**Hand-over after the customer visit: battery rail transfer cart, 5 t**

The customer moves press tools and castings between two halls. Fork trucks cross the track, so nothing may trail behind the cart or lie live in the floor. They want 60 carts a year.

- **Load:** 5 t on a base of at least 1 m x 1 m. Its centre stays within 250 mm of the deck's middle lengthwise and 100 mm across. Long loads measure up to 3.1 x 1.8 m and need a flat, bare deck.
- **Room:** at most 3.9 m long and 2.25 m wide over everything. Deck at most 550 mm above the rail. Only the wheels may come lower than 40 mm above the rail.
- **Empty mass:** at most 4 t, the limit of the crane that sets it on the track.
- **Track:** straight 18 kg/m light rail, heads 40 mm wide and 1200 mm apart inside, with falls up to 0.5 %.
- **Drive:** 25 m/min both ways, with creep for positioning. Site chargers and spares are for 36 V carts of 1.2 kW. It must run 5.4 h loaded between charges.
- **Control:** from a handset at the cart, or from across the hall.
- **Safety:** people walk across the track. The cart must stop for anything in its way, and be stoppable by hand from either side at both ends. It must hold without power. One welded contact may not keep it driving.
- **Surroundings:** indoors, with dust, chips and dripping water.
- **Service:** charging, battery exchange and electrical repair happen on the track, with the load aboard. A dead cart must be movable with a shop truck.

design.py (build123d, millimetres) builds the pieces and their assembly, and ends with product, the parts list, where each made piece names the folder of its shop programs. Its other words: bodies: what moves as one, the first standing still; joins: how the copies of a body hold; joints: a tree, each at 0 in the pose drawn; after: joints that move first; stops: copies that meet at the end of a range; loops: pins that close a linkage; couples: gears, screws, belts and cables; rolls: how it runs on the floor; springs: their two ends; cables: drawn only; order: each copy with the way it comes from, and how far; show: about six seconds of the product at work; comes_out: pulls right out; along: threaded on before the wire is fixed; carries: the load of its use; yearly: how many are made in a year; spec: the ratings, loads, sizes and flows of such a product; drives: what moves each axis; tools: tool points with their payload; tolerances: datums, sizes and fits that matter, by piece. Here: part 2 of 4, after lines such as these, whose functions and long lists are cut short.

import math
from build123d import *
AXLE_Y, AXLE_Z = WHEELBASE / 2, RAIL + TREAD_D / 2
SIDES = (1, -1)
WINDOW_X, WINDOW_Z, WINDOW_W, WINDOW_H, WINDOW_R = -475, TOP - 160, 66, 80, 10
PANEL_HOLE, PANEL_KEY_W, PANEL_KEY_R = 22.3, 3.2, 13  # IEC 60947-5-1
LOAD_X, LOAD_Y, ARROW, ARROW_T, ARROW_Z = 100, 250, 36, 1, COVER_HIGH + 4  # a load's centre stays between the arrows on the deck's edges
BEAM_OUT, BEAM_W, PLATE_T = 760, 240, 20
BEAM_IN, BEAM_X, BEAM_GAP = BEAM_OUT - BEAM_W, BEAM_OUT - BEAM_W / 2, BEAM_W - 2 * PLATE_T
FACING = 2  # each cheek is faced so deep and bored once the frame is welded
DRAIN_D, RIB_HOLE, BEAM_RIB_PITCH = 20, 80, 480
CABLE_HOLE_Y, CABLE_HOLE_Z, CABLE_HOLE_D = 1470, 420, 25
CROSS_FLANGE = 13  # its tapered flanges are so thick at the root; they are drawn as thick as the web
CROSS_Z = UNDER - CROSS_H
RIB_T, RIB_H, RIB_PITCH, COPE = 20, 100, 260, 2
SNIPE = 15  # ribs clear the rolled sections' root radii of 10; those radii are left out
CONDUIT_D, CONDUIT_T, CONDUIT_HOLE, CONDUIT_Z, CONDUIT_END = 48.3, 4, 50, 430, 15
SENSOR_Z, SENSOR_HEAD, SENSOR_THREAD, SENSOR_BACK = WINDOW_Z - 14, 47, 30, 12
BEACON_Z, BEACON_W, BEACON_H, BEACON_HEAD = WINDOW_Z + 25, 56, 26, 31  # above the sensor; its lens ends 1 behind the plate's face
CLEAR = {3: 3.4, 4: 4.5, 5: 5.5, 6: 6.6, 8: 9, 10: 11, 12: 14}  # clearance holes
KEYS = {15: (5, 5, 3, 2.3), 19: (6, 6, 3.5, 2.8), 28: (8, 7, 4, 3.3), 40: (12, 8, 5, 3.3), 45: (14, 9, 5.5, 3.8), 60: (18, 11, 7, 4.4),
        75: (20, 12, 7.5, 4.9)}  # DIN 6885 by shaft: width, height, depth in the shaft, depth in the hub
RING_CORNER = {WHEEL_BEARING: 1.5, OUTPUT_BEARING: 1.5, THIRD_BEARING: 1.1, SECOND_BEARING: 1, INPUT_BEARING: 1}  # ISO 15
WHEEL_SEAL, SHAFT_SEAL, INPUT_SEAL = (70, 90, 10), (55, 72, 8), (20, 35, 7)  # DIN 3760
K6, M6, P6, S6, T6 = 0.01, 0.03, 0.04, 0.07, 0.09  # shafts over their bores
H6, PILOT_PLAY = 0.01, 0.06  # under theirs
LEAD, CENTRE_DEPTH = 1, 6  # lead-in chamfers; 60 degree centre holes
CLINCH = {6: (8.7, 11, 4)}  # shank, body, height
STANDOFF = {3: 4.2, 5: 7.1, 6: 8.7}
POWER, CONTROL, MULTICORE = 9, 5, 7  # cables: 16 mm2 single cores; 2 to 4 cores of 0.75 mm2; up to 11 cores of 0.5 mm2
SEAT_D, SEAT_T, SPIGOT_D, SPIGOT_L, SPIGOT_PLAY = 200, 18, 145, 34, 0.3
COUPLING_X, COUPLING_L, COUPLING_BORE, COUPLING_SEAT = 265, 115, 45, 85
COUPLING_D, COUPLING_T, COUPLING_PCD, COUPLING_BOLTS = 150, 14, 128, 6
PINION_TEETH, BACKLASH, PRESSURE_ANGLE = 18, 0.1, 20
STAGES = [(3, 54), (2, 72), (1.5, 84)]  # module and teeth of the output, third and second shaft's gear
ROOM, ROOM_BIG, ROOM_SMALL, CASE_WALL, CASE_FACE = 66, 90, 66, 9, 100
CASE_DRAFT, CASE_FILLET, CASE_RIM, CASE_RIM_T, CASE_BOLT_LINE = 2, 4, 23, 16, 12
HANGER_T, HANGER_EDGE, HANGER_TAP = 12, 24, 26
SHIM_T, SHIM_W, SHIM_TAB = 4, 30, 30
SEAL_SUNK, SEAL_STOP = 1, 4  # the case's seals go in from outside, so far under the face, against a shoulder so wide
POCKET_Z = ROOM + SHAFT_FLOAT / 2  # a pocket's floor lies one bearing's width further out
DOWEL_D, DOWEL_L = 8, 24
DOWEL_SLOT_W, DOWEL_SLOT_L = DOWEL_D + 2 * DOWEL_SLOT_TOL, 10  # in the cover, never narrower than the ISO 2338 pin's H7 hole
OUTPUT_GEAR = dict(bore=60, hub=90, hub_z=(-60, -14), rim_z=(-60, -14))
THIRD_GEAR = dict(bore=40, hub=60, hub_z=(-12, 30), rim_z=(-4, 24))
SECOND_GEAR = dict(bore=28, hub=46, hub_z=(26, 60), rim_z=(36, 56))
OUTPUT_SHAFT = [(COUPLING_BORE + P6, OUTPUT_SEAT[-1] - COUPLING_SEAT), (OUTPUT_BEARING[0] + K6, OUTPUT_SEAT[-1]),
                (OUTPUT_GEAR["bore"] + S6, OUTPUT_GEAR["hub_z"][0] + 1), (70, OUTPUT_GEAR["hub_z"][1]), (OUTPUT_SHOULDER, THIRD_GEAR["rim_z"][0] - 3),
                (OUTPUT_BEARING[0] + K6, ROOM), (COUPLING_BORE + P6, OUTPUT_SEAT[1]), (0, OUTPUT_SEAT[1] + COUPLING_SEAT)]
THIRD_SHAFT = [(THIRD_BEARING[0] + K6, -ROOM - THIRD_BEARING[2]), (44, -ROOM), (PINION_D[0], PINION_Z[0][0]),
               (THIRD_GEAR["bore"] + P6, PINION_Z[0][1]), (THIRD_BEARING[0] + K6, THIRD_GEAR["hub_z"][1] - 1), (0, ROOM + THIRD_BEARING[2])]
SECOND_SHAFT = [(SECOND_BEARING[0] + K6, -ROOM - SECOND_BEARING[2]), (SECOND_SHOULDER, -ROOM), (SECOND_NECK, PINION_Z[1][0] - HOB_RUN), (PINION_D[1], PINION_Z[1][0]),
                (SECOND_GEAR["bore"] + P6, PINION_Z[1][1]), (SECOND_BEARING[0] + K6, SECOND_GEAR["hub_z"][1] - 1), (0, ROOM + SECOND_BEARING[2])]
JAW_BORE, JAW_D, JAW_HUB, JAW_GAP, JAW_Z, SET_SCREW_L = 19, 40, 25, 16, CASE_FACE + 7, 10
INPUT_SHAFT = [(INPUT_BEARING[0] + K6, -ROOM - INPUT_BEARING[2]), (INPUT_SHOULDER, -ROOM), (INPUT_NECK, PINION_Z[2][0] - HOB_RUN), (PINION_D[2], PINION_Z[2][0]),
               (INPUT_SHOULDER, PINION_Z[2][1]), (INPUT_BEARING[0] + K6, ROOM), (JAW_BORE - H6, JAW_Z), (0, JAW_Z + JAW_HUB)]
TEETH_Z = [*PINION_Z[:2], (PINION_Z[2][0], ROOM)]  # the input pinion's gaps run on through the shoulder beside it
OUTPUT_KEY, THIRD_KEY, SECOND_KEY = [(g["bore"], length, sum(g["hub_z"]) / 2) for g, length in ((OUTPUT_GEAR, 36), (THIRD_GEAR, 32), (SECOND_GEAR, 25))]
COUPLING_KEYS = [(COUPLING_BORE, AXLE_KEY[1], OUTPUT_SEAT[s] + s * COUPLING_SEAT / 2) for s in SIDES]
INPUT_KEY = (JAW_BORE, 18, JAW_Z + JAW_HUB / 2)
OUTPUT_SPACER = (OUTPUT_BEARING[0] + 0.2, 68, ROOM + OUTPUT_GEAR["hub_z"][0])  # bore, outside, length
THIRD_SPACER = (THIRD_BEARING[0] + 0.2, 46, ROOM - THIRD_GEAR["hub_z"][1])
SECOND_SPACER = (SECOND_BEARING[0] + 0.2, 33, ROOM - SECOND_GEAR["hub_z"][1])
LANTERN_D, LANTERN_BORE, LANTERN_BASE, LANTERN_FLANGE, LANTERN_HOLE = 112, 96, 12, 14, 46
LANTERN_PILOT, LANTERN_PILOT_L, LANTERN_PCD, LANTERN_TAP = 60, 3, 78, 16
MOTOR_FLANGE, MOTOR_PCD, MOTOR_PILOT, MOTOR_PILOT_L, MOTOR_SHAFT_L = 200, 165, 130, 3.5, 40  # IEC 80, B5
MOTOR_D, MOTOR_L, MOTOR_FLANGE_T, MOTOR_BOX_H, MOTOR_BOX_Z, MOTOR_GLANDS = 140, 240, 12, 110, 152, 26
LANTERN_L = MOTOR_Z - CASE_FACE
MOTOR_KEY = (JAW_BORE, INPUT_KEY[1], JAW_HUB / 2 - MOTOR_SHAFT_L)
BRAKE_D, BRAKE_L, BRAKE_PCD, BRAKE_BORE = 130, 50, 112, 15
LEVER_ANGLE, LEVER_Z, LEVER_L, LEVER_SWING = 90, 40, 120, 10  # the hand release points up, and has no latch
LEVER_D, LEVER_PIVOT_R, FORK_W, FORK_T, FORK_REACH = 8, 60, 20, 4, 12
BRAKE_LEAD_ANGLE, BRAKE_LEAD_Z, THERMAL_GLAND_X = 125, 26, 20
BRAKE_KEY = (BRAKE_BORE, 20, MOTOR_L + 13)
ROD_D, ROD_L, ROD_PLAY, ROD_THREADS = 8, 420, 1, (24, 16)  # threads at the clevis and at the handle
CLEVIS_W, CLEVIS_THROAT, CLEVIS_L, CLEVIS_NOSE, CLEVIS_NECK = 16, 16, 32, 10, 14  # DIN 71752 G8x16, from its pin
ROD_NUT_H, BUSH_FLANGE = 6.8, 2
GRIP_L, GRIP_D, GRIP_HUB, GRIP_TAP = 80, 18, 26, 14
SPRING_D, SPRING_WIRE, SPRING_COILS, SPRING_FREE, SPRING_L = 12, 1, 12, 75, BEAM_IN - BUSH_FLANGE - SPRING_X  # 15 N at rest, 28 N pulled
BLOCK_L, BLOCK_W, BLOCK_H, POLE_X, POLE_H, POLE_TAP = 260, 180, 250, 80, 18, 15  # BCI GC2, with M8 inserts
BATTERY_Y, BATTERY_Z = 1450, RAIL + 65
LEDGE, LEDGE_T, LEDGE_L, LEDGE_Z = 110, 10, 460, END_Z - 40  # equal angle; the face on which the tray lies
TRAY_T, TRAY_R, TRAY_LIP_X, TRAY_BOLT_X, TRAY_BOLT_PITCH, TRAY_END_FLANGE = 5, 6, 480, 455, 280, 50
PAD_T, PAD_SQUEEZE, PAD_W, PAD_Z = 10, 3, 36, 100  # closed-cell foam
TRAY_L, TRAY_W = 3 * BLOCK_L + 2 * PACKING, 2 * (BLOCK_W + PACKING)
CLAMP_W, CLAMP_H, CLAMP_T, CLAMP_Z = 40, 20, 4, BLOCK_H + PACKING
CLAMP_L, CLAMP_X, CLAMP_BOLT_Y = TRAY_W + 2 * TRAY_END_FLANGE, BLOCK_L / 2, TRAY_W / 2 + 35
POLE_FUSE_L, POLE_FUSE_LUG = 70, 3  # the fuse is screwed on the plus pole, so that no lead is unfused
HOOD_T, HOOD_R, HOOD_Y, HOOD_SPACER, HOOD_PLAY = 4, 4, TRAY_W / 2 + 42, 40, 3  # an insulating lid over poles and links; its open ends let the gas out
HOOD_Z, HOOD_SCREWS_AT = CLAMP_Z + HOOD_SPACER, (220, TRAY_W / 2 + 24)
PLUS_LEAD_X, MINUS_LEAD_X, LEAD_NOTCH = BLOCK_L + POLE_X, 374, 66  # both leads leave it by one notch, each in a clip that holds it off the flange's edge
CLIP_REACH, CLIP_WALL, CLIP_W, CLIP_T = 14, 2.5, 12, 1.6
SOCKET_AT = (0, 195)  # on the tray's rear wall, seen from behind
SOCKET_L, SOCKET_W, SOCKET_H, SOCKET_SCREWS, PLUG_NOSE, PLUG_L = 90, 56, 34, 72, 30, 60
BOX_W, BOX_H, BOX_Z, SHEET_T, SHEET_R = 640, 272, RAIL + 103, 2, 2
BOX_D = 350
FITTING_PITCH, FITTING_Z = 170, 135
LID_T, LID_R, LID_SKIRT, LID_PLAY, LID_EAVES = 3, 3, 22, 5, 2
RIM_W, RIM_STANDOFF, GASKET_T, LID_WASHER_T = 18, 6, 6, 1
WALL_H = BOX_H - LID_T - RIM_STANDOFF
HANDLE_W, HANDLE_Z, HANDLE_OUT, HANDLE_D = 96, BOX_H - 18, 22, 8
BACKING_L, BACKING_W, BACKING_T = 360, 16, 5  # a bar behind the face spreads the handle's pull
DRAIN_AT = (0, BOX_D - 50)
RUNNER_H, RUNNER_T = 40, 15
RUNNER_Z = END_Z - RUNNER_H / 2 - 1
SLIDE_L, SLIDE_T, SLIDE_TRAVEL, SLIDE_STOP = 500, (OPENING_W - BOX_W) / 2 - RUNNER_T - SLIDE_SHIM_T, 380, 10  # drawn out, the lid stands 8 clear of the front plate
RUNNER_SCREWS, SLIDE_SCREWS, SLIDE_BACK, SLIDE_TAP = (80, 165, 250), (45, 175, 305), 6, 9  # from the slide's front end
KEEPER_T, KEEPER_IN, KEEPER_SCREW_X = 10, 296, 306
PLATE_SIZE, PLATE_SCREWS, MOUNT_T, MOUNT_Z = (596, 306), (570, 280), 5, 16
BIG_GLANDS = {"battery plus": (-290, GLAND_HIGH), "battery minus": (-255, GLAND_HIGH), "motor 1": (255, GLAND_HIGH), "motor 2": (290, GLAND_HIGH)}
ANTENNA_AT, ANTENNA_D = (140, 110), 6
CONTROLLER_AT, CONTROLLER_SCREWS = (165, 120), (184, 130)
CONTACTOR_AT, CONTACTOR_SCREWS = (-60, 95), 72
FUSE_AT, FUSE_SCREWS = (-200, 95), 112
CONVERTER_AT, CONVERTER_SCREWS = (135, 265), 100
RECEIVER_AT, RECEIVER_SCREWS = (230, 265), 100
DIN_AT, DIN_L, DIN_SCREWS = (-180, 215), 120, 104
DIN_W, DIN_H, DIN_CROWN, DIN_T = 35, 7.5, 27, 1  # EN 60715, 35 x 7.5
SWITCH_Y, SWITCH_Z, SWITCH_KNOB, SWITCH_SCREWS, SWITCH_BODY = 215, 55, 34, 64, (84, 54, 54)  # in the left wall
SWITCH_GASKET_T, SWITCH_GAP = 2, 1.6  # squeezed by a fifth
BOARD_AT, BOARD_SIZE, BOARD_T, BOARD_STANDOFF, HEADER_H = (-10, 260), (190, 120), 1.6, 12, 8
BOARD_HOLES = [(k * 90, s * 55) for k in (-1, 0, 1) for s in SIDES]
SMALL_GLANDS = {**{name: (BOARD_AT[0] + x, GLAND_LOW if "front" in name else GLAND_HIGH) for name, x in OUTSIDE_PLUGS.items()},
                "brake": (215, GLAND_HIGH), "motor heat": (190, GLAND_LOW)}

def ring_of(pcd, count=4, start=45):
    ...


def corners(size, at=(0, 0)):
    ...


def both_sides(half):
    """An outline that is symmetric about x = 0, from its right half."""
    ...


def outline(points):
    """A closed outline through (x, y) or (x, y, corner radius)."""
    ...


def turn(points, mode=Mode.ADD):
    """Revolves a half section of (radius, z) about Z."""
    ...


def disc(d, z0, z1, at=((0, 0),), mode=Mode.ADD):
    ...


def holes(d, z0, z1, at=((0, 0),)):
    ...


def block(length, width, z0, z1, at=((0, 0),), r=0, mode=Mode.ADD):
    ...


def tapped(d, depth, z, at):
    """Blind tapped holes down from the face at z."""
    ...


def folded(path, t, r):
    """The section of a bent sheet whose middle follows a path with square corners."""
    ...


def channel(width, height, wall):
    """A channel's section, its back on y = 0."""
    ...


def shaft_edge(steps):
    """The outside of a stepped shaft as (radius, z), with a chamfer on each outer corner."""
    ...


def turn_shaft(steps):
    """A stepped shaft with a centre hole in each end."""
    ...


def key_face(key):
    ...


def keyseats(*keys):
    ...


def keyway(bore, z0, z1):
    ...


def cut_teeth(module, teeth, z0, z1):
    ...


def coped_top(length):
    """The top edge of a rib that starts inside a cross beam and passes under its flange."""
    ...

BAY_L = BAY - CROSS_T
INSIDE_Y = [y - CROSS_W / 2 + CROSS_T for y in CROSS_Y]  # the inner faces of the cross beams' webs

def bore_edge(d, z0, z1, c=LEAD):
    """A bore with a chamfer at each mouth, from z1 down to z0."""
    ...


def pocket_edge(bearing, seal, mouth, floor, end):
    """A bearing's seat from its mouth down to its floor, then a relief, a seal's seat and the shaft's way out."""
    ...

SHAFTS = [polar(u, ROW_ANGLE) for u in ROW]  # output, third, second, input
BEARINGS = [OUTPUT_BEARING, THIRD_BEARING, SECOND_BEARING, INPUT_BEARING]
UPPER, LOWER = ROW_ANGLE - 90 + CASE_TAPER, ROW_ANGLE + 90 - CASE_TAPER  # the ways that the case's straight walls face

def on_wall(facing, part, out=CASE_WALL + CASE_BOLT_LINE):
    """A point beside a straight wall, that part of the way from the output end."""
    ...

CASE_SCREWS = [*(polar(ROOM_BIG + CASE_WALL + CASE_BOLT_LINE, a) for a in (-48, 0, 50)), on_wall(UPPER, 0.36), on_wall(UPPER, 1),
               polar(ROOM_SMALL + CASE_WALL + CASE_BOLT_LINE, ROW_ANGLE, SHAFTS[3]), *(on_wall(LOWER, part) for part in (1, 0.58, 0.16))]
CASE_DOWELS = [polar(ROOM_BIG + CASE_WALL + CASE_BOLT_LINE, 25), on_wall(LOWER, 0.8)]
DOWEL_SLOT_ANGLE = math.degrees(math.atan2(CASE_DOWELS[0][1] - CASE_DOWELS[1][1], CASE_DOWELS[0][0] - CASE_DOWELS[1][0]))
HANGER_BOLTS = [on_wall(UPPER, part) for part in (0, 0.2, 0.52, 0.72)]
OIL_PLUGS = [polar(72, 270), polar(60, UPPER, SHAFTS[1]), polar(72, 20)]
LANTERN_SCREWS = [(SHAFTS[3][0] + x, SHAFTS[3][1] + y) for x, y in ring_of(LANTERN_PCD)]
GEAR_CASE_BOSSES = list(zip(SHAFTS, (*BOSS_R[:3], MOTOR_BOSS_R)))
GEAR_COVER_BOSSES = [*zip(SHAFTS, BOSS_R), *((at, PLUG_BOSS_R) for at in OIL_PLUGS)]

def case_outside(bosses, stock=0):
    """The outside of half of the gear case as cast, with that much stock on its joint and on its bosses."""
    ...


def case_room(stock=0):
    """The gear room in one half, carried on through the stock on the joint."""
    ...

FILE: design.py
def case_pockets(through):
    """For each shaft the half section of its bearing's pocket. Those named go on through a shoulder to a seal's seat, which opens outward in the face at that z."""
    pockets = []
    for k, bearing in enumerate(BEARINGS):
        edge = [(r, -z) for r, z in pocket_edge(bearing, INPUT_SEAL, -ROOM, -POCKET_Z - bearing[2], -CASE_FACE)[:4]]
        relief, floor = edge[3]
        if k in through:
            (_, d, wide), face = through[k]
            way, stop = d / 2 - SEAL_STOP, face - SEAL_SUNK - wide
            pockets.append([*edge, (relief, floor + 1), (way, floor + 1), (way, stop), (d / 2, stop), (d / 2, face - LEAD), (d / 2 + LEAD, face)])
        else:
            pockets.append([*edge, (relief, floor + 2)])
    return pockets


INPUT_FACE = CASE_FACE - LANTERN_PILOT_L
GEAR_CASE_POCKETS, GEAR_COVER_POCKETS = case_pockets({0: (SHAFT_SEAL, CASE_FACE), 3: (INPUT_SEAL, INPUT_FACE)}), case_pockets({0: (SHAFT_SEAL, CASE_FACE)})


def hollow_case(pockets):
    add(case_room(), mode=Mode.SUBTRACT)
    for (x, y), edge in zip(SHAFTS, pockets):
        revolve(Pos(x, y) * (Plane.XZ * outline([(0, edge[0][1]), *edge, (0, edge[-1][1])])), Axis((x, y, 0), (0, 0, 1)), mode=Mode.SUBTRACT)
    tapped(12, HANGER_TAP, CASE_FACE, HANGER_BOLTS)


def make_gear_case():
    with BuildPart() as p:
        add(case_outside(GEAR_CASE_BOSSES))
        hollow_case(GEAR_CASE_POCKETS)
        holes(DOWEL_D, 0, CASE_RIM_T, CASE_DOWELS)
        holes(8, 0, CASE_RIM_T, CASE_SCREWS)
        holes(LANTERN_PILOT, INPUT_FACE, CASE_FACE, [SHAFTS[3]])
        tapped(8, LANTERN_TAP, CASE_FACE, LANTERN_SCREWS)
    return p.part


SPOT_D, SPOT_DEPTH = 16, 2


def make_gear_cover():
    with BuildPart() as p:
        add(case_outside(GEAR_COVER_BOSSES))
        hollow_case(GEAR_COVER_POCKETS)
        holes(DOWEL_D, 0, CASE_RIM_T, CASE_DOWELS[:1])
        with BuildSketch():
            with Locations(CASE_DOWELS[1]):
                SlotOverall(DOWEL_SLOT_L, DOWEL_SLOT_W, rotation=DOWEL_SLOT_ANGLE)
        extrude(amount=CASE_RIM_T, mode=Mode.SUBTRACT)
        holes(CLEAR[8], 0, CASE_RIM_T, CASE_SCREWS)
        holes(SPOT_D, CASE_RIM_T - SPOT_DEPTH, CASE_RIM_T, CASE_SCREWS)
        holes(12, ROOM, CASE_FACE, OIL_PLUGS)
        mirror(about=Plane.XY, mode=Mode.REPLACE)
    return p.part


def gear_edge(stage, sizes):
    """The outside of a gear's blank as (radius, z), from its lower face to its upper one."""
    (h0, h1), (z0, z1), hub = sizes["hub_z"], sizes["rim_z"], sizes["hub"] / 2
    tip = stage[0] * (stage[1] + 2) / 2
    rim = [(tip - LEAD, z0), (tip, z0 + LEAD), (tip, z1 - LEAD), (tip - LEAD, z1)]
    return rim if h0 == z0 else [(hub - LEAD, h0), (hub, h0 + LEAD), (hub, z0, 2 * LEAD), *rim, (hub, z1, 2 * LEAD), (hub, h1 - LEAD), (hub - LEAD, h1)]


def gear(stage, sizes):
    with BuildPart() as p:
        turn(gear_edge(stage, sizes) + bore_edge(sizes["bore"], *sizes["hub_z"]))
        keyway(sizes["bore"], *sizes["hub_z"])
        cut_teeth(*stage, *sizes["rim_z"])
    return p.part


def make_output_gear():
    return gear(STAGES[0], OUTPUT_GEAR)


def make_third_gear():
    return gear(STAGES[1], THIRD_GEAR)


def make_second_gear():
    return gear(STAGES[2], SECOND_GEAR)


def pinion_shaft(steps, stage, key):
    with BuildPart() as p:
        turn_shaft(steps)
        keyseats(key)
        cut_teeth(STAGES[stage][0], PINION_TEETH, *TEETH_Z[stage])
    return p.part


def make_third_shaft():
    return pinion_shaft(THIRD_SHAFT, 0, THIRD_KEY)


def make_second_shaft():
    return pinion_shaft(SECOND_SHAFT, 1, SECOND_KEY)


def make_input_shaft():
    return pinion_shaft(INPUT_SHAFT, 2, INPUT_KEY)


def make_output_shaft():
    with BuildPart() as p:
        turn_shaft(OUTPUT_SHAFT)
        keyseats(OUTPUT_KEY, *COUPLING_KEYS)
    return p.part


SPACER_CHAMFER = 0.5


def spacer(bore, d, length):
    with BuildPart() as p:
        turn([(d / 2, 0), (d / 2, length), *bore_edge(bore, 0, length, SPACER_CHAMFER)])
    return p.part


def make_output_spacer():
    return spacer(*OUTPUT_SPACER)


def make_third_spacer():
    return spacer(*THIRD_SPACER)


def make_second_spacer():
    return spacer(*SECOND_SPACER)


LANTERN_BACK, LANTERN_PILOT_R = LANTERN_L - LANTERN_FLANGE, (LANTERN_PILOT - PILOT_PLAY) / 2
LANTERN_END, LANTERN_RECESS = 0.5 - LANTERN_PILOT_L, LANTERN_L - MOTOR_PILOT_L - 0.5
LANTERN_OUTSIDE = [(LANTERN_PILOT_R - 0.5, LANTERN_END), (LANTERN_PILOT_R, LANTERN_END + 0.5), (LANTERN_PILOT_R, 0), (LANTERN_D / 2 - LEAD, 0),
                   (LANTERN_D / 2, LEAD), (LANTERN_D / 2, LANTERN_BACK, 6), (MOTOR_FLANGE / 2 - LEAD, LANTERN_BACK), (MOTOR_FLANGE / 2, LANTERN_BACK + LEAD),
                   (MOTOR_FLANGE / 2, LANTERN_L - LEAD), (MOTOR_FLANGE / 2 - LEAD, LANTERN_L)]
LANTERN_INSIDE = [(MOTOR_PILOT / 2 + LEAD, LANTERN_L), (MOTOR_PILOT / 2, LANTERN_L - LEAD), (MOTOR_PILOT / 2, LANTERN_RECESS), (LANTERN_BORE / 2, LANTERN_RECESS),
                  (LANTERN_BORE / 2, LANTERN_BASE), (LANTERN_HOLE / 2, LANTERN_BASE), (LANTERN_HOLE / 2, LANTERN_END)]


def make_lantern():
    with BuildPart() as p:
        turn(LANTERN_OUTSIDE + LANTERN_INSIDE)
        holes(CLEAR[8], 0, LANTERN_BASE, ring_of(LANTERN_PCD))
        holes(10, LANTERN_BACK, LANTERN_L, ring_of(MOTOR_PCD))
    return p.part


def on_hanger(point):
    return point[0] + AXLE_Y - INSIDE_Y[3], point[1] + AXLE_Z


def make_drive_hanger():
    ledge, inward = CROSS_Z + CROSS_FLANGE + COPE, CASE_WALL + CASE_BOLT_LINE - HANGER_EDGE
    front, back = on_hanger(on_wall(UPPER, 0.81, inward)), on_hanger(on_wall(UPPER, -0.1, inward))
    with BuildPart() as p:
        extrude(outline([(0, ledge + SNIPE), (SNIPE, ledge), (front[0] - ledge + front[1], ledge, 20), (*front, 20), (*back, 20), (BAY_L, ledge), *coped_top(BAY_L)]), HANGER_T)
        holes(CLEAR[12], 0, HANGER_T, [on_hanger(at) for at in HANGER_BOLTS])
    return p.part


def make_hanger_shim():
    """Its tab stands out under the hanger."""
    with BuildPart() as p:
        block(SHIM_W, SHIM_W / 2 + SHIM_TAB, 0, SHIM_T, [(0, (SHIM_W / 2 - SHIM_TAB) / 2)], 8)
        holes(CLEAR[12], 0, SHIM_T)
    return p.part


# ================================================================ brake release
def make_release_rod():
    with BuildPart() as p:
        disc(ROD_D, 0, ROD_L)
        chamfer(p.edges().filter_by(GeomType.CIRCLE), LEAD)
    return p.part


def make_release_spring():
    with BuildPart() as p:
        disc(SPRING_D, 0, SPRING_L)
        holes(SPRING_D - 2 * SPRING_WIRE, 0, SPRING_L)
    return p.part


# ================================================================ battery tray
TRAY_SIDE, TRAY_TOP = (TRAY_L + TRAY_T) / 2, LEDGE_Z - BATTERY_Z + TRAY_T / 2
TRAY_PATH = both_sides([(TRAY_LIP_X, TRAY_TOP), (TRAY_SIDE, TRAY_TOP), (TRAY_SIDE, -TRAY_T / 2)])[::-1]
TRAY_BOLTS = corners((2 * TRAY_BOLT_X, TRAY_BOLT_PITCH))
TRAY_END_PATH = [(TRAY_T / 2, -TRAY_T), (TRAY_T / 2, CLAMP_Z - TRAY_T / 2), (TRAY_END_FLANGE, CLAMP_Z - TRAY_T / 2)]
TRAY_END_W = TRAY_L + 2 * TRAY_T
CLAMP_BOLTS = corners((2 * CLAMP_X, 2 * CLAMP_BOLT_Y))
WALL_FIXINGS = [(SOCKET_AT[0], SOCKET_AT[1] + s * SOCKET_SCREWS / 2) for s in SIDES]
HOOD_SCREWS = corners([2 * v for v in HOOD_SCREWS_AT])
FLANGE_FIXINGS = [(y - TRAY_W / 2, x) for x, y in HOOD_SCREWS if y > 0]
CLIP_SCREWS = [(x, HOOD_SCREWS_AT[1]) for x in (PLUS_LEAD_X - CLIP_REACH, MINUS_LEAD_X + CLIP_REACH)]
CLIP_FIXINGS = [(y - TRAY_W / 2, -x) for x, y in CLIP_SCREWS]
HOOD_PATH = both_sides([(HOOD_Y, CLAMP_Z + HOOD_PLAY), (HOOD_Y, HOOD_Z + HOOD_T / 2)])[::-1]


def make_battery_tray():
    with BuildPart() as p:
        extrude(Plane.XZ * folded(TRAY_PATH, TRAY_T, TRAY_R), TRAY_W / 2, both=True)
        holes(CLEAR[12], TRAY_TOP - TRAY_T, TRAY_TOP + TRAY_T, TRAY_BOLTS)
        holes(DRAIN_D, -TRAY_T, 0, [(s * BLOCK_L / 2, 0) for s in SIDES])
    return p.part


def make_tray_end(drilled=True):
    with BuildPart() as p:
        extrude(Plane.XZ * folded(TRAY_END_PATH, TRAY_T, TRAY_R), TRAY_END_W / 2, both=True)
        holes(CLEAR[10], CLAMP_Z - TRAY_T, CLAMP_Z, [(CLAMP_BOLT_Y - TRAY_W / 2, s * CLAMP_X) for s in SIDES])
        if drilled:
            holes(6, CLAMP_Z - TRAY_T, CLAMP_Z, FLANGE_FIXINGS)
            holes(5, CLAMP_Z - TRAY_T, CLAMP_Z, CLIP_FIXINGS)
            with Locations(*((TRAY_T / 2, y, z) for y, z in WALL_FIXINGS)):
                Cylinder(2.5, TRAY_T, rotation=(0, 90, 0), mode=Mode.SUBTRACT)
    return p.part


def make_battery_lid():
    """Its X runs toward the rear; the lips are notched for the clamps, and the rear one for the leads."""
    notch = CLAMP_Z + CLAMP_H + HOOD_PLAY
    with BuildPart() as p:
        extrude(Plane.XZ * folded(HOOD_PATH, HOOD_T, HOOD_R), TRAY_END_W / 2, both=True)
        block(2 * HOOD_T, CLAMP_W + 2 * HOOD_PLAY, CLAMP_Z, notch, corners((2 * HOOD_Y, 2 * CLAMP_X)), mode=Mode.SUBTRACT)
        block(2 * HOOD_T, LEAD_NOTCH, CLAMP_Z, notch, [(HOOD_Y, -(PLUS_LEAD_X + MINUS_LEAD_X) / 2)], mode=Mode.SUBTRACT)
        holes(CLEAR[6] + 1, HOOD_Z, HOOD_Z + HOOD_T, [(y, x) for x, y in HOOD_SCREWS])
    return p.part


def make_battery_clamp():
    with BuildPart() as p:
        extrude(Plane.YZ * channel(CLAMP_W, CLAMP_H, CLAMP_T), CLAMP_L / 2, both=True)
        holes(CLEAR[10] + 1, 0, CLAMP_T, [(s * CLAMP_BOLT_Y, 0) for s in SIDES])
    return p.part


def make_long_pad(covers=3 * BLOCK_L):
    with BuildPart() as p:
        block(covers - 20, PAD_W, -PAD_T, 0)
    return p.part


def make_end_pad():
    return make_long_pad(2 * BLOCK_W)


# ================================================================ control box
SHELL_PATH = both_sides([((BOX_W - SHEET_T) / 2, WALL_H), ((BOX_W - SHEET_T) / 2, SHEET_T / 2)])[::-1]
INNER_D = BOX_D - 2 * SHEET_T
LID_X = (BOX_W + LID_T) / 2 + LID_PLAY
LID_PATH = both_sides([(LID_X, BOX_H - LID_SKIRT), (LID_X, BOX_H - LID_T / 2)])[::-1]
LID_SCREWS = [*(at for part in (1, 1 / 3) for at in corners((part * (BOX_W - RIM_W), BOX_D - RIM_W))), *((s * (BOX_W - RIM_W) / 2, 0) for s in SIDES)]
FACE_SCREWS = [(s * FITTING_PITCH, HANDLE_Z) for s in SIDES]
FITTINGS = [(k * FITTING_PITCH, FITTING_Z) for k in (-1, 0, 1)]
HANDLE_SCREWS = [(s * HANDLE_W / 2, HANDLE_Z) for s in SIDES]
KEEPER_NUTS = [(s * KEEPER_SCREW_X, RUNNER_Z - BOX_Z) for s in SIDES]
PLATE_FIXINGS = corners(PLATE_SCREWS, (0, BOX_D / 2))
BOARD_FIXINGS = [(BOARD_AT[0] + x, BOARD_AT[1] + y) for x, y in BOARD_HOLES]
DEVICE_FIXINGS = [*corners(CONTROLLER_SCREWS, CONTROLLER_AT),
                  *((at[0] + s * pitch / 2, at[1]) for at, pitch in ((CONTACTOR_AT, CONTACTOR_SCREWS), (FUSE_AT, FUSE_SCREWS)) for s in SIDES),
                  *((at[0], at[1] + s * pitch / 2) for at, pitch in ((CONVERTER_AT, CONVERTER_SCREWS), (RECEIVER_AT, RECEIVER_SCREWS)) for s in SIDES)]
DIN_FIXINGS = [(DIN_AT[0] + s * DIN_SCREWS / 2, DIN_AT[1]) for s in SIDES]
SWITCH_FIXINGS = [(s * SWITCH_SCREWS / 2, 0) for s in SIDES]
FOOT_T = 4


def make_box_shell():
    with BuildPart() as p:
        extrude(Plane.XZ * folded(SHELL_PATH, SHEET_T, SHEET_R), INNER_D / 2, both=True)
        holes(STANDOFF[6], 0, SHEET_T, corners(PLATE_SCREWS))
        holes(12.3, 0, SHEET_T, [(DRAIN_AT[0], DRAIN_AT[1] - BOX_D / 2)])
        with BuildSketch(Plane.YZ.offset(-BOX_W / 2)), Locations((SWITCH_Y - BOX_D / 2, SWITCH_Z)):
            Circle(SWITCH_KNOB / 2 + 1)
            with Locations(*SWITCH_FIXINGS):
                Circle(CLEAR[6] / 2)
        extrude(amount=SHEET_T, mode=Mode.SUBTRACT)
        with BuildSketch(Plane.YZ), Locations(*((y - INNER_D / 2, RUNNER_Z - BOX_Z) for y in SLIDE_SCREWS)):
            Circle(CLEAR[5] / 2)
        extrude(amount=BOX_W / 2, both=True, mode=Mode.SUBTRACT)
    return p.part


def box_panel():
    return outline(both_sides([(BOX_W / 2, 0, SHEET_T + SHEET_R), (BOX_W / 2, WALL_H)]))


def make_box_front():
    with BuildPart() as p:
        extrude(box_panel(), SHEET_T)
        holes(PANEL_HOLE, 0, SHEET_T, FITTINGS)
        holes(CLEAR[6], 0, SHEET_T, FACE_SCREWS)
        holes(CLEAR[4], 0, SHEET_T, HANDLE_SCREWS)
        holes(CLINCH[6][0], 0, SHEET_T, KEEPER_NUTS)
    return p.part


def make_box_back():
    with BuildPart() as p:
        extrude(box_panel(), SHEET_T)
        holes(16.3, 0, SHEET_T, BIG_GLANDS.values())
        holes(12.3, 0, SHEET_T, SMALL_GLANDS.values())
        holes(ANTENNA_D + 0.4, 0, SHEET_T, [ANTENNA_AT])
    return p.part


def box_frame(thickness, hole):
    """The ring that lies on the box's walls, with a hole at each of the lid's screws."""
    with BuildPart() as p:
        block(BOX_W, BOX_D, 0, thickness)
        block(BOX_W - 2 * RIM_W, BOX_D - 2 * RIM_W, 0, thickness, r=6, mode=Mode.SUBTRACT)
        holes(hole, 0, thickness, LID_SCREWS)
    return p.part


def make_box_rim():
    return box_frame(SHEET_T, STANDOFF[5])


def make_lid_gasket():
    return box_frame(GASKET_T, STANDOFF[5])


def make_box_lid():
    with BuildPart() as p:
        extrude(Plane.XZ * folded(LID_PATH, LID_T, LID_R), BOX_D / 2 + LID_EAVES, both=True)
        holes(CLEAR[5], BOX_H - LID_T, BOX_H, LID_SCREWS)
    return p.part

def make_switch_gasket():
    with BuildPart() as p:
        block(*SWITCH_BODY[:2], 0, SWITCH_GASKET_T, r=4)
        holes(SWITCH_KNOB + 2, 0, SWITCH_GASKET_T)
        holes(CLEAR[6], 0, SWITCH_GASKET_T, SWITCH_FIXINGS)
    return p.part


def make_handle_backing():
    with BuildPart() as p:
        block(BACKING_L, BACKING_W, 0, BACKING_T, [(0, HANDLE_Z)])
        holes(6, 0, BACKING_T, FACE_SCREWS)
        holes(CLEAR[4], 0, BACKING_T, HANDLE_SCREWS)
    return p.part


def make_mounting_plate():
    with BuildPart() as p:
        block(*PLATE_SIZE, 0, MOUNT_T, [(0, BOX_D / 2)], 6)
        holes(CLEAR[6], 0, MOUNT_T, PLATE_FIXINGS)
        holes(5, 0, MOUNT_T, DEVICE_FIXINGS + DIN_FIXINGS)
        holes(STANDOFF[3], 0, MOUNT_T, BOARD_FIXINGS)
    return p.part


def make_relay_board():
    with BuildPart() as p:
        block(*BOARD_SIZE, 0, BOARD_T)
        holes(3.2, 0, BOARD_T, BOARD_HOLES)
    return p.part


# ================================================================ bought parts
def hexagon(across, z0, z1, mode=Mode.ADD):
    extrude(Pos(Z=z0) * outline(ring_of(across / math.cos(math.radians(30)), 6, 0)), z1 - z0, mode=mode)


def shank(d, length):
    return [(0, -length), (d / 2 - 0.5, -length), (d / 2, 0.5 - length), (d / 2, 0)]


def make_cap_screw(d, length):
    head, key = {3: (5.5, 2.5), 4: (7, 3), 5: (8.5, 4), 6: (10, 5), 8: (13, 6), 10: (16, 8), 12: (18, 10)}[d]
    with BuildPart() as p:
        turn([*shank(d, length), (head / 2, 0), (head / 2, 0.9 * d), (head / 2 - 0.1 * d, d), (0, d)])
        hexagon(key, 0.45 * d, d, Mode.SUBTRACT)
    return p.part


def make_button_screw(d, length):
    head, key = {5: (9.5, 3), 6: (10.5, 4), 8: (14, 5)}[d]
    with BuildPart() as p:
        turn([*shank(d, length), (head / 2, 0), (head / 2, 0.08 * d), (0.38 * head, 0.55 * d, d / 3), (0, 0.55 * d)])
        hexagon(key, 0.2 * d, 0.55 * d, Mode.SUBTRACT)
    return p.part


def make_washer(bore, d, thickness):
    with BuildPart() as p:
        disc(d, 0, thickness)
        holes(bore, 0, thickness)
    return p.part


def make_lid_spacer():
    with BuildPart() as p:
        turn([*shank(6, 8), (0, 0)])
        hexagon(10, 0, HOOD_SPACER)
        holes(6, HOOD_SPACER - 12, HOOD_SPACER)
    return p.part


def make_thumb_screw():
    with BuildPart() as p:
        turn([*shank(6, 12), (12, 0), (12, 5, 1), (0, 5)])
    return p.part


def make_lead_clip(lead=POWER):
    """From its screw; the lead runs along Y."""
    r = lead / 2 + CLIP_WALL
    with BuildPart() as p:
        block(CLIP_REACH + CLIP_W / 2, CLIP_W, 0, CLIP_T, [((CLIP_REACH - CLIP_W / 2) / 2, 0)])
        with Locations((CLIP_REACH, 0, r)):
            Box(r, CLIP_W, r, align=(Align.CENTER, Align.CENTER, Align.MAX))
            Cylinder(r - 0.5, CLIP_W, rotation=(90, 0, 0))
            Cylinder(lead / 2, CLIP_W, rotation=(90, 0, 0), mode=Mode.SUBTRACT)
        holes(CLEAR[5], 0, CLIP_T)
    return p.part


def make_cup_screw():
    with BuildPart() as p:
        turn([*shank(4, 12)[:3], (2, -2.48), (4.48, 0), (0, 0)])
        hexagon(2.5, -1.8, 0, Mode.SUBTRACT)
    return p.part


def make_set_screw():
    with BuildPart() as p:
        turn([*shank(5, SET_SCREW_L), (0, 0)])
        hexagon(2.5, -3.9, 0, Mode.SUBTRACT)
    return p.part


def make_bolt(d, length):
    across, high = {10: (16, 6.4), 12: (18, 7.5)}[d]
    with BuildPart() as p:
        turn([*shank(d, length), (0, 0)])
        hexagon(across, 0, high)
    return p.part


def make_nut(d, across, high):
    with BuildPart() as p:
        hexagon(across, 0, high)
        holes(d, 0, high)
    return p.part


def make_lock_nut():
    d, across, body, high = 10, 16, 8.4, 11.4
    with BuildPart() as p:
        hexagon(across, 0, body)
        turn([(0, body), (0.47 * across, body), (0.4 * across, high), (0, high)])
        holes(d, 0, high)
    return p.part


def make_clinch_nut():
    neck, body, high = CLINCH[6]
    with BuildPart() as p:
        turn([(3, -0.9), (neck / 2, -0.9), (neck / 2, 0), (body / 2, 0), (body / 2, high), (3, high)])
    return p.part


def make_standoff(d, length):
    with BuildPart() as p:
        disc(STANDOFF[d], 0, length)
        holes(d, 0, length)
    return p.part


def make_dowel():
    with BuildPart() as p:
        disc(DOWEL_D, 0, DOWEL_L)
        chamfer(p.edges().filter_by(GeomType.CIRCLE), 0.8)
    return p.part


def make_key(key):
    with BuildPart() as p:
        extrude(key_face((*key[:2], 0)), KEYS[key[0]][1])
    return p.part


def raceway(bearing, gap=0):
    """Where a bearing's inner ring ends: its two lands and the groove between them."""
    r, wide = (bearing[0] + 0.32 * (bearing[1] - bearing[0])) / 2 + gap, bearing[2]
    return [(r, gap), (r, 0.25 * wide), (r - 0.1 * wide, 0.4 * wide), (r - 0.1 * wide, 0.6 * wide), (r, 0.75 * wide), (r, wide - gap)]


def make_inner_ring(bearing):
    with BuildPart() as p:
        turn([*raceway(bearing), *bore_edge(bearing[0], 0, bearing[2], RING_CORNER[bearing])])
    return p.part


def make_outer_ring(bearing):
    """With its cage and rolling elements."""
    r, wide, gap, c = bearing[1] / 2, bearing[2], 0.06, RING_CORNER[bearing]
    land = r - 0.16 * (bearing[1] - bearing[0])
    with BuildPart() as p:
        turn([*raceway(bearing, gap)[::-1], (land, gap), (land, 0), (r - c, 0), (r, c), (r, wide - c), (r - c, wide), (land, wide), (land, wide - gap)])
    return p.part


def make_seal(seal):
    """Two lips; the open side, at z = 0, faces the bearing."""
    r, out, wide = seal[0] / 2, seal[1] / 2, seal[2]
    with BuildPart() as p:
        turn([(out, 0), (out, wide - 0.5), (out - 0.5, wide), (r, wide), (r + 1, wide / 2), (r - 0.2, 1.5), (r + 1, 0), (r + 3, 0), (r + 3, wide - 2),
              (out - 1.5, wide - 2), (out - 1.5, 0)])
    return p.part


def make_wheel_seal():
    """One lip; the open side, at z = 0, faces the wheel, so that spent grease lifts the lip and leaves."""
    r, out, wide = WHEEL_SEAL[0] / 2, WHEEL_SEAL[1] / 2, WHEEL_SEAL[2]
    with BuildPart() as p:
        turn([(out, 0.5), (out, wide), (r + 1, wide), (r + 1, wide / 2), (r - 0.2, 2), (r + 1, 1), (r + 3, 1), (r + 3, wide - 2),
              (out - 1.5, wide - 2), (out - 1.5, 0), (out - 0.5, 0)])
    return p.part


def make_grease_nipple():
    with BuildPart() as p:
        turn([*shank(6, 5.5), (2.4, 3), (2.4, 6), (3.25, 7.5, 1), (2, 10), (0, 10)])
        hexagon(7, 0, 3)
    return p.part


def make_oil_plug(breather=0):
    with BuildPart() as p:
        turn([*shank(12, 12), (8.5, 0), (8.5, 3), (0, 3)])
        hexagon(13, 3, 9)
        if breather:
            disc(10, 9, 9 + breather)
    return p.part


def make_coupling_half():
    # From the sleeve's flange; the crowned hub and its toothed sleeve are one solid
    r, gap = COUPLING_BORE / 2, COUPLING_L - COUPLING_SEAT
    with BuildPart() as p:
        turn([(42, 0), (COUPLING_D / 2, 0), (COUPLING_D / 2, COUPLING_T), (50, COUPLING_T, 2), (50, COUPLING_L - 28), (46, COUPLING_L - 24), (37, COUPLING_L - 24),
              (37, COUPLING_L), (r + LEAD, COUPLING_L), (r, COUPLING_L - LEAD), (r, gap), (42, gap)])
        keyway(COUPLING_BORE, gap, COUPLING_L)
        holes(10.2, 0, COUPLING_T, ring_of(COUPLING_PCD, COUPLING_BOLTS, 0))
    return p.part


def sectors(count, angle, start, inner, z0, z1):
    for k in range(count):
        section = Plane.XZ * outline([(inner, z0), (JAW_D / 2, z0), (JAW_D / 2, z1), (inner, z1)])
        revolve(Rot(Z=start + 360 * k / count - angle / 2) * section, Axis.Z, angle)


JAW_SCREW_AT = Pos(-JAW_BORE / 2 - SET_SCREW_L, 0, -JAW_HUB / 2) * Rot(Y=-90)  # opposite the key


def make_jaw_hub():
    with BuildPart() as p:
        turn([(JAW_D / 2, -JAW_HUB), (JAW_D / 2, 0), *bore_edge(JAW_BORE, -JAW_HUB, 0, 0.3)])
        keyway(JAW_BORE, -JAW_HUB, 0)
        sectors(3, 36, 60, 11, 0, JAW_GAP - 2)
        with Locations(JAW_SCREW_AT):
            Cylinder(2.5, 3 * SET_SCREW_L, mode=Mode.SUBTRACT)
    return p.part


def make_spider():
    with BuildPart() as p:
        disc(21, 0, JAW_GAP)
        sectors(6, 24, 30, 8, 0, JAW_GAP)
        holes(12, 0, JAW_GAP)
    return p.part


def make_motor_stator():
    r, wall = MOTOR_D / 2, 50
    with BuildPart() as p:
        turn([(12.7, -MOTOR_PILOT_L), (MOTOR_PILOT / 2 - 0.03, -MOTOR_PILOT_L), (MOTOR_PILOT / 2 - 0.03, 0), (MOTOR_FLANGE / 2, 0), (MOTOR_FLANGE / 2, MOTOR_FLANGE_T),
              (r - 6, MOTOR_FLANGE_T, 3), (r - 6, 30), (r, 36), (r, MOTOR_L - 3), (r - 3, MOTOR_L), (12.7, MOTOR_L), (12.7, MOTOR_L - 22), (wall, MOTOR_L - 22),
              (wall, 22), (12.7, 22)])
        holes(12, 0, MOTOR_FLANGE_T, ring_of(MOTOR_PCD))
        block(64, MOTOR_BOX_H - r + 12, MOTOR_BOX_Z - 35, MOTOR_BOX_Z + 35, [(0, (MOTOR_BOX_H + r - 12) / 2)], 4)
        with Locations(*((0, MOTOR_BOX_H + 6, MOTOR_BOX_Z + s * MOTOR_GLANDS / 2) for s in SIDES)):
            Cylinder(10, 12, rotation=(90, 0, 0))
        with Locations((THERMAL_GLAND_X, MOTOR_BOX_H + 6, MOTOR_BOX_Z)):  # the thermal switch's gland
            Cylinder(6, 12, rotation=(90, 0, 0))
        with Locations((0, 0, MOTOR_L - 36)), PolarLocations(r - 2, 4):  # brush caps
            Cylinder(11, 14, rotation=(0, 90, 0))
        holes(6, MOTOR_L - 16, MOTOR_L, ring_of(BRAKE_PCD, 3, 30))
    return p.part


def make_motor_rotor():
    with BuildPart() as p:
        turn(shaft_edge([(JAW_BORE, -MOTOR_SHAFT_L), (25, -MOTOR_PILOT_L), (80, 26), (98, 42), (80, 162), (56, 180), (25, MOTOR_L - 26), (BRAKE_BORE + K6, MOTOR_L + 1),
                         (0, MOTOR_L + 30)]))
        keyseats(MOTOR_KEY, BRAKE_KEY)
    return p.part


LEVER_AT = Pos(Z=LEVER_Z) * Rot(Z=LEVER_ANGLE)


def make_brake_magnet():
    r = BRAKE_D / 2
    with BuildPart() as p:
        turn([(49, 0), (r, 0), (r, 17), (r - 2, 17), (r - 2, 19), (r, 19), (r, BRAKE_L - 3), (r - 3, BRAKE_L), (18, BRAKE_L), (18, 11.3), (49, 11.3)])
        holes(CLEAR[6], 0, BRAKE_L, ring_of(BRAKE_PCD, 3, 30))
        with Locations(Rot(Z=BRAKE_LEAD_ANGLE) * Pos(r + 3, 0, BRAKE_LEAD_Z)):
            Cylinder(6, 14, rotation=(0, 90, 0))
        with Locations(LEVER_AT), Locations(*((0, s * (LEVER_PIVOT_R + 5), 0) for s in SIDES)):
            Cylinder(LEVER_D / 2 + 0.05, 10, rotation=(90, 0, 0), mode=Mode.SUBTRACT)
    return p.part


def make_brake_lever():
    """The hand release: a yoke on two pivots, and a fork that slips off the clevis's pin when the drive is lowered."""
    r, wall, half = BRAKE_D / 2 + 4, 5, 7
    with BuildPart() as p:
        revolve(Rot(Z=-96) * (Plane.XZ * outline([(r, -half), (r + wall, -half), (r + wall, half), (r, half)])), Axis.Z, 192)
        with Locations(*((0, s * (LEVER_PIVOT_R + 6.05), 0) for s in SIDES)):
            Cylinder(LEVER_D / 2, 12, rotation=(90, 0, 0))
        tip = LEVER_L + FORK_REACH
        extrude(Plane.XZ * outline(both_sides([(half, r + 1), (FORK_W / 2, LEVER_L - FORK_REACH), (FORK_W / 2, tip)])).rotate(Axis.Z, -90),
                FORK_T / 2, both=True)
        with BuildSketch(Plane.XZ), Locations((tip, 0)):
            SlotCenterToCenter(2 * (FORK_REACH + 4), ROD_D + 0.1)
        extrude(amount=FORK_T, both=True, mode=Mode.SUBTRACT)
        chamfer(p.edges().group_by(Axis.X)[-1].filter_by(Axis.Y), 2 * LEAD)
    return p.part


def make_clevis():
    # Z runs from its pin along the rod; fork and pin are one solid
    with BuildPart() as p:
        block(CLEVIS_W, CLEVIS_W, -CLEVIS_NOSE, CLEVIS_THROAT + 4)
        disc(CLEVIS_NECK, CLEVIS_THROAT, CLEVIS_L)
        block(CLEVIS_W / 2, CLEVIS_W, -CLEVIS_NOSE, CLEVIS_THROAT, mode=Mode.SUBTRACT)
        holes(ROD_D, CLEVIS_THROAT, CLEVIS_L)
        Cylinder(ROD_D / 2, CLEVIS_W + 4, rotation=(0, 90, 0))
    return p.part


def make_release_handle():
    with BuildPart() as p:
        with Locations((0, 0, GRIP_HUB)):
            Cylinder(GRIP_D / 2, GRIP_L, rotation=(0, 90, 0))
        fillet(p.edges().filter_by(GeomType.CIRCLE), 6)
        disc(GRIP_D - 2, 0, GRIP_HUB)
        holes(ROD_D, 0, GRIP_TAP)
    return p.part


def make_brake_disc():
    with BuildPart() as p:
        turn([(BRAKE_BORE / 2, 1), (47, 1), (47, 11), (15, 11), (15, 24), (BRAKE_BORE / 2, 24)])
        keyway(BRAKE_BORE, 1, 24)
    return p.part


def make_battery():
    with BuildPart() as p:
        block(BLOCK_L, BLOCK_W, 0, BLOCK_H, r=8)
        fillet(p.edges().group_by(Axis.Z)[0], TRAY_R)
        block(130, 44, BLOCK_H, BLOCK_H + 5, r=6)  # valve cover
        disc(20, BLOCK_H, BLOCK_H + POLE_H, [(s * POLE_X, 0) for s in SIDES])
        holes(8, BLOCK_H + POLE_H - POLE_TAP, BLOCK_H + POLE_H, [(s * POLE_X, 0) for s in SIDES])
    return p.part


def make_battery_fuse():
    """From the top of the pole; the lead leaves its far end."""
    near = 14
    with BuildPart() as p:
        block(22, 2 * near, 0, POLE_FUSE_LUG, [(0, 3)], 3)
        block(26, POLE_FUSE_L - near, -12, 12, [(0, (POLE_FUSE_L + near) / 2)], 3)
        holes(CLEAR[8], 0, POLE_FUSE_LUG)
    return p.part


def make_box_drain():
    with BuildPart() as p:
        turn([(0, -8), (6, -8), (6, 0), (7, 0), (7, 7, 2), (0, 7)])
        hexagon(17, 0, 3.5)
        holes(6, -8, 4)
    return p.part


def make_gland(d):
    across, bore, high = {12: (15, 6.6, 22), 16: (19, 10.2, 25)}[d]
    with BuildPart() as p:
        turn([(0, -8), (d / 2, -8), (d / 2, 0), (0.4 * across, 3.5), (0.4 * across, 5.5), (0.56 * across, 5.5), (0.56 * across, high - 6), (0.4 * across, high), (0, high)])
        hexagon(across, 0, 3.5)
        holes(bore, -8, high)
    return p.part


def make_cable_bush(bore=16, mouth=1.5):
    r = CABLE_HOLE_D / 2
    with BuildPart() as p:
        turn([(bore / 2, -PLATE_T), (r - LEAD, -PLATE_T), (r, LEAD - PLATE_T), (r, 0), (15, 0), (15, BUSH_FLANGE), (bore / 2, BUSH_FLANGE, mouth)])
    return p.part


def make_rod_bush():
    return make_cable_bush(ROD_D + ROD_PLAY, 0.4)


def make_conduit_bush():
    r = CONDUIT_D / 2 - CONDUIT_T
    with BuildPart() as p:
        turn([(r - 2.5, -12), (r - LEAD, -12), (r, LEAD - 12), (r, 0), (CONDUIT_D / 2, 0), (CONDUIT_D / 2, 3), (r - 2.5, 3, 2)])
    return p.part


def slide_way(gap=0):
    """Half of the section of a slide's moving member, with a ridge where its balls run."""
    return [(12 + gap, SLIDE_BACK + 1 - 20 * gap), (12 + gap, 9), (15 + gap, 12), (12 + gap, 15)]


def make_slide_rail():
    """The fixed member of a telescopic slide; its lug ends the travel both ways."""
    half = [(RUNNER_H / 2, 0), (RUNNER_H / 2, SLIDE_T - 3), (12.05, SLIDE_T - 3), *slide_way(0.05)[::-1]]
    with BuildPart() as p:
        extrude(Plane.YZ * outline(both_sides(half)), SLIDE_L)
        block(SLIDE_STOP, 8, SLIDE_BACK, SLIDE_BACK + 3, [(1.5 * SLIDE_STOP, 0)])
        holes(5, 0, SLIDE_BACK, [(x, 0) for x in RUNNER_SCREWS])
    return p.part


def make_box_slide():
    with BuildPart() as p:
        extrude(Plane.YZ * outline(both_sides([*slide_way(), (12, SLIDE_T)])), SLIDE_L)
        block(SLIDE_TRAVEL + SLIDE_STOP, 9, SLIDE_BACK, SLIDE_BACK + 3.5, [(1.5 * SLIDE_STOP + SLIDE_TRAVEL / 2, 0)], mode=Mode.SUBTRACT)
        holes(5, SLIDE_T - SLIDE_TAP, SLIDE_T, [(x, 0) for x in SLIDE_SCREWS])
    return p.part


def barrel(d, thread, length):
    """The part of a panel fitting behind its flange: a thread, then the contact block."""
    return [(0, -length), (d / 2 - 2, -length), (d / 2 - 2, -thread), (d / 2, -thread), (d / 2, 0)]


FITTING_L = 42


def make_stop_button():
    with BuildPart() as p:
        turn([*barrel(22, 14, FITTING_L), (14, 0), (14, 12), (10, 12), (10, 18), (20, 18), (20, 28, 6), (0, 30)])
        block(PANEL_KEY_W - 0.2, PANEL_KEY_R - 0.2, -3, 0, [(0, PANEL_KEY_R / 2 - 0.1)])
    return p.part


def make_key_switch():
    with BuildPart() as p:
        turn([*barrel(22, 14, FITTING_L), (14.5, 0), (14.5, 6), (12, 9), (8, 9), (8, 8), (0, 8)])
        block(2, 9, 2, 9, mode=Mode.SUBTRACT)
    return p.part


def make_start_button():
    with BuildPart() as p:
        turn([*barrel(22, 14, FITTING_L), (14.5, 0), (14.5, 5), (12, 7), (10, 7), (10, 5), (9.5, 5), (9.5, 9, 1), (0, 9)])
    return p.part


def make_handset_socket():
    with BuildPart() as p:
        turn([*barrel(22, 14, FITTING_L), (14.5, 0), (14.5, 2), (11, 2), (11, 4), (13.5, 4), (13.5, 12, 2), (0, 12)])  # with its cap
    return p.part


SOCKET_POLES = [(s * 12, (FOOT_T + SOCKET_H) / 2) for s in SIDES]  # plus, minus


def plug_nose(mode):
    block(PLUG_NOSE, SOCKET_W - 8, FOOT_T + 4, SOCKET_H - 4, [((SOCKET_L - PLUG_NOSE) / 2, 0)], mode=mode)


def make_charge_socket():
    """The battery's half of the connector; it takes either the cart's plug or the charger's."""
    with BuildPart() as p:
        block(30, SOCKET_SCREWS + 14, 0, FOOT_T, r=4)
        block(SOCKET_L, SOCKET_W, 0, SOCKET_H, r=3)
        plug_nose(Mode.SUBTRACT)
        holes(CLEAR[5], 0, FOOT_T, [(0, s * SOCKET_SCREWS / 2) for s in SIDES])
    return p.part


def make_battery_plug():
    middle = (SOCKET_L + PLUG_L) / 2
    with BuildPart() as p:
        block(PLUG_L, SOCKET_W, FOOT_T, SOCKET_H, [(middle, 0)], 3)
        plug_nose(Mode.ADD)
        block(14, SOCKET_W, SOCKET_H, SOCKET_H + 25, [(middle, 0)], 5)  # grip
    return p.part


SENSOR_L = 70


def make_sensor():
    r = SENSOR_HEAD / 2
    with BuildPart() as p:
        turn([*barrel(SENSOR_THREAD, 50, SENSOR_L), (r, 0), (r, 28, 3), (r - 5, 28), (r - 5, 27), (0, 27)])
    return p.part


def make_beacon():
    with BuildPart() as p:
        block(BEACON_W, BEACON_H, 0, BEACON_HEAD, r=WINDOW_R)
        fillet(p.edges().group_by(Axis.Z)[-1], 4)
        turn([*barrel(22, 16, FITTING_L), (0, 0)])
    return p.part


def make_load_arrow():
    with BuildPart() as p:
        extrude(outline([(-ARROW / 2, 0), (ARROW / 2, 0), (0, ARROW)]), ARROW_T)
    return p.part


def make_antenna():
    with BuildPart() as p:
        turn([(0, -10), (ANTENNA_D / 2, -10), (ANTENNA_D / 2, 0), (6, 0), (6, 14), (4, 80, 2), (0, 80)])
    return p.part


def make_handle():
    with BuildPart() as p:
        with BuildLine(Plane.XZ) as path:
            FilletPolyline(*both_sides([(HANDLE_W / 2, 0), (HANDLE_W / 2, HANDLE_OUT)]), radius=10)
        with BuildSketch(), Locations((HANDLE_W / 2, 0)):
            Circle(HANDLE_D / 2)
        sweep(path=path.line)
        holes(4, 0, 10, [(s * HANDLE_W / 2, 0) for s in SIDES])
    return p.part


CONTROLLER_STUDS, CONTROLLER_PLUG, CONTROLLER_H = [(x, -10) for x in (-60, -20, 20, 60)], (-50, 40), 62  # B+, B-, M1, M2
CONTACTOR_STUDS, CONTACTOR_COIL, CONTACTOR_H = [(-15, -8), (15, -8)], (0, 18), 70
FUSE_STUDS, FUSE_H = [(-30, 0), (30, 0)], 24
CONVERTER_ENDS, CONVERTER_H = [(-20, -30), (20, -30)], 36
RECEIVER_ENDS, RECEIVER_H = [(0, -28), (0, 28)], 46
SWITCH_ENDS, SWITCH_TAP = [(x, z) for x in (-33, 33) for z in (-14, -40)], 10
TERMINAL_ENDS, TERMINALS_H = [(x, y) for y in (18, -18) for x in (-18, -6, 6, 18)], 46
SAFETY_W, SAFETY_D, SAFETY_H = 22.5, 100, 115
STUD_H = 12


def make_controller():
    with BuildPart() as p:
        block(CONTROLLER_SCREWS[0] + 16, CONTROLLER_SCREWS[1] + 16, 0, FOOT_T, r=6)
        block(164, 126, FOOT_T, CONTROLLER_H, r=8)
        chamfer(p.edges().group_by(Axis.Z)[-1], 4)
        disc(14, CONTROLLER_H, CONTROLLER_H + STUD_H, CONTROLLER_STUDS)
        block(34, 14, CONTROLLER_H, CONTROLLER_H + STUD_H, [CONTROLLER_PLUG])
        holes(CLEAR[5], 0, FOOT_T, corners(CONTROLLER_SCREWS))
    return p.part


def make_contactor():
    with BuildPart() as p:
        block(CONTACTOR_SCREWS + 14, 36, 0, FOOT_T, r=4)
        disc(46, FOOT_T, 44)
        block(54, 50, 44, CONTACTOR_H, r=5)
        disc(14, CONTACTOR_H, CONTACTOR_H + STUD_H, CONTACTOR_STUDS)
        block(14, 8, CONTACTOR_H, CONTACTOR_H + STUD_H, [CONTACTOR_COIL])
        holes(CLEAR[5], 0, FOOT_T, [(s * CONTACTOR_SCREWS / 2, 0) for s in SIDES])
    return p.part


def make_fuse():
    with BuildPart() as p:
        block(FUSE_SCREWS + 14, 36, 0, FOOT_T, r=4)
        block(92, 32, FOOT_T, FUSE_H, r=4)
        block(30, 22, FUSE_H, FUSE_H + 8, r=2)
        disc(16, FUSE_H, FUSE_H + STUD_H, FUSE_STUDS)
        holes(CLEAR[5], 0, FOOT_T, [(s * FUSE_SCREWS / 2, 0) for s in SIDES])
    return p.part


def make_converter():
    with BuildPart() as p:
        block(74, CONVERTER_SCREWS + 14, 0, FOOT_T, r=4)
        block(74, 82, FOOT_T, CONVERTER_H)
        block(4, 60, CONVERTER_H - 10, CONVERTER_H, [(x, 11) for x in range(-28, 29, 8)], mode=Mode.SUBTRACT)  # cooling fins
        block(20, 12, CONVERTER_H, CONVERTER_H + STUD_H, CONVERTER_ENDS)
        holes(CLEAR[5], 0, FOOT_T, [(0, s * CONVERTER_SCREWS / 2) for s in SIDES])
    return p.part


def make_receiver():
    with BuildPart() as p:
        block(40, RECEIVER_SCREWS + 14, 0, FOOT_T, r=4)
        block(72, 82, FOOT_T, RECEIVER_H, r=8)
        disc(12, RECEIVER_H, RECEIVER_H + STUD_H, RECEIVER_ENDS)
        holes(CLEAR[5], 0, FOOT_T, [(0, s * RECEIVER_SCREWS / 2) for s in SIDES])
    return p.part


def make_din_rail():
    crown = DIN_CROWN / 2
    half = [(crown, 0), (crown, DIN_H - DIN_T), (DIN_W / 2, DIN_H - DIN_T), (DIN_W / 2, DIN_H), (crown - DIN_T, DIN_H), (crown - DIN_T, DIN_T)]
    with BuildPart() as p:
        extrude(Plane.YZ * outline(both_sides(half)), DIN_L / 2, both=True)
        holes(CLEAR[5], 0, DIN_T, [(s * DIN_SCREWS / 2, 0) for s in SIDES])
    return p.part


def din_foot(depth):
    """Half of a foot that hooks under the lips of the DIN rail."""
    return [(DIN_W / 2, DIN_H), (DIN_W / 2, DIN_H - DIN_T), (DIN_W / 2 - 0.6, DIN_H - DIN_T), (DIN_W / 2 + 1, 3), (depth / 2, 3)]


def make_terminals():
    with BuildPart() as p:
        extrude(Plane.YZ * outline(both_sides([*din_foot(60), (30, TERMINALS_H - 8), (26, TERMINALS_H)])), 24, both=True)
        block(0.6, 70, TERMINALS_H - 12, TERMINALS_H, [(x, 0) for x in (-12, 0, 12)], mode=Mode.SUBTRACT)
    return p.part


def make_safety_relay():
    half = [*din_foot(SAFETY_D), (SAFETY_D / 2, SAFETY_H - 30), (SAFETY_D / 2 - 20, SAFETY_H - 30), (SAFETY_D / 2 - 20, SAFETY_H)]
    with BuildPart() as p:
        extrude(Plane.YZ * outline(both_sides(half)), SAFETY_W / 2, both=True)
    return p.part


def make_main_switch():
    with BuildPart() as p:
        block(*SWITCH_BODY[:2], -SWITCH_BODY[2], 0, r=4)
        disc(SWITCH_KNOB, 0, 8)
        block(10, SWITCH_KNOB - 4, 8, 22, r=4)
        holes(6, -SWITCH_TAP, 0, SWITCH_FIXINGS)
    return p.part


# ================================================================ places
def facing_x(x, y, z, way=1):
    """Local Z along X, that way; local Y up."""
    return Plane((x, y, z), (0, way, 0), (way, 0, 0)).location


def facing_y(x, y, z, way=-1):
    """Local Z along Y, that way; local Y up."""
    return Plane((x, y, z), (-way, 0, 0), (0, way, 0)).location


FLIP = Rot(X=180)
WHEELS = [(side, y) for y in (-AXLE_Y, AXLE_Y) for side in SIDES]  # front right, front left, rear right, rear left
WHEEL_AT = [facing_x(side * BEAM_X, y, AXLE_Z, side) for side, y in WHEELS]
SEATS = [(side, y, way) for side, y in WHEELS for way in (side, -side)]  # each wheel's outer, then its inner one
SEAT_AT = [facing_x(side * BEAM_X + way * (BEAM_W / 2 - FACING), y, AXLE_Z, way) for side, y, way in SEATS]
CAP_AT = [at * Pos(Z=SEAT_T) for at in SEAT_AT]
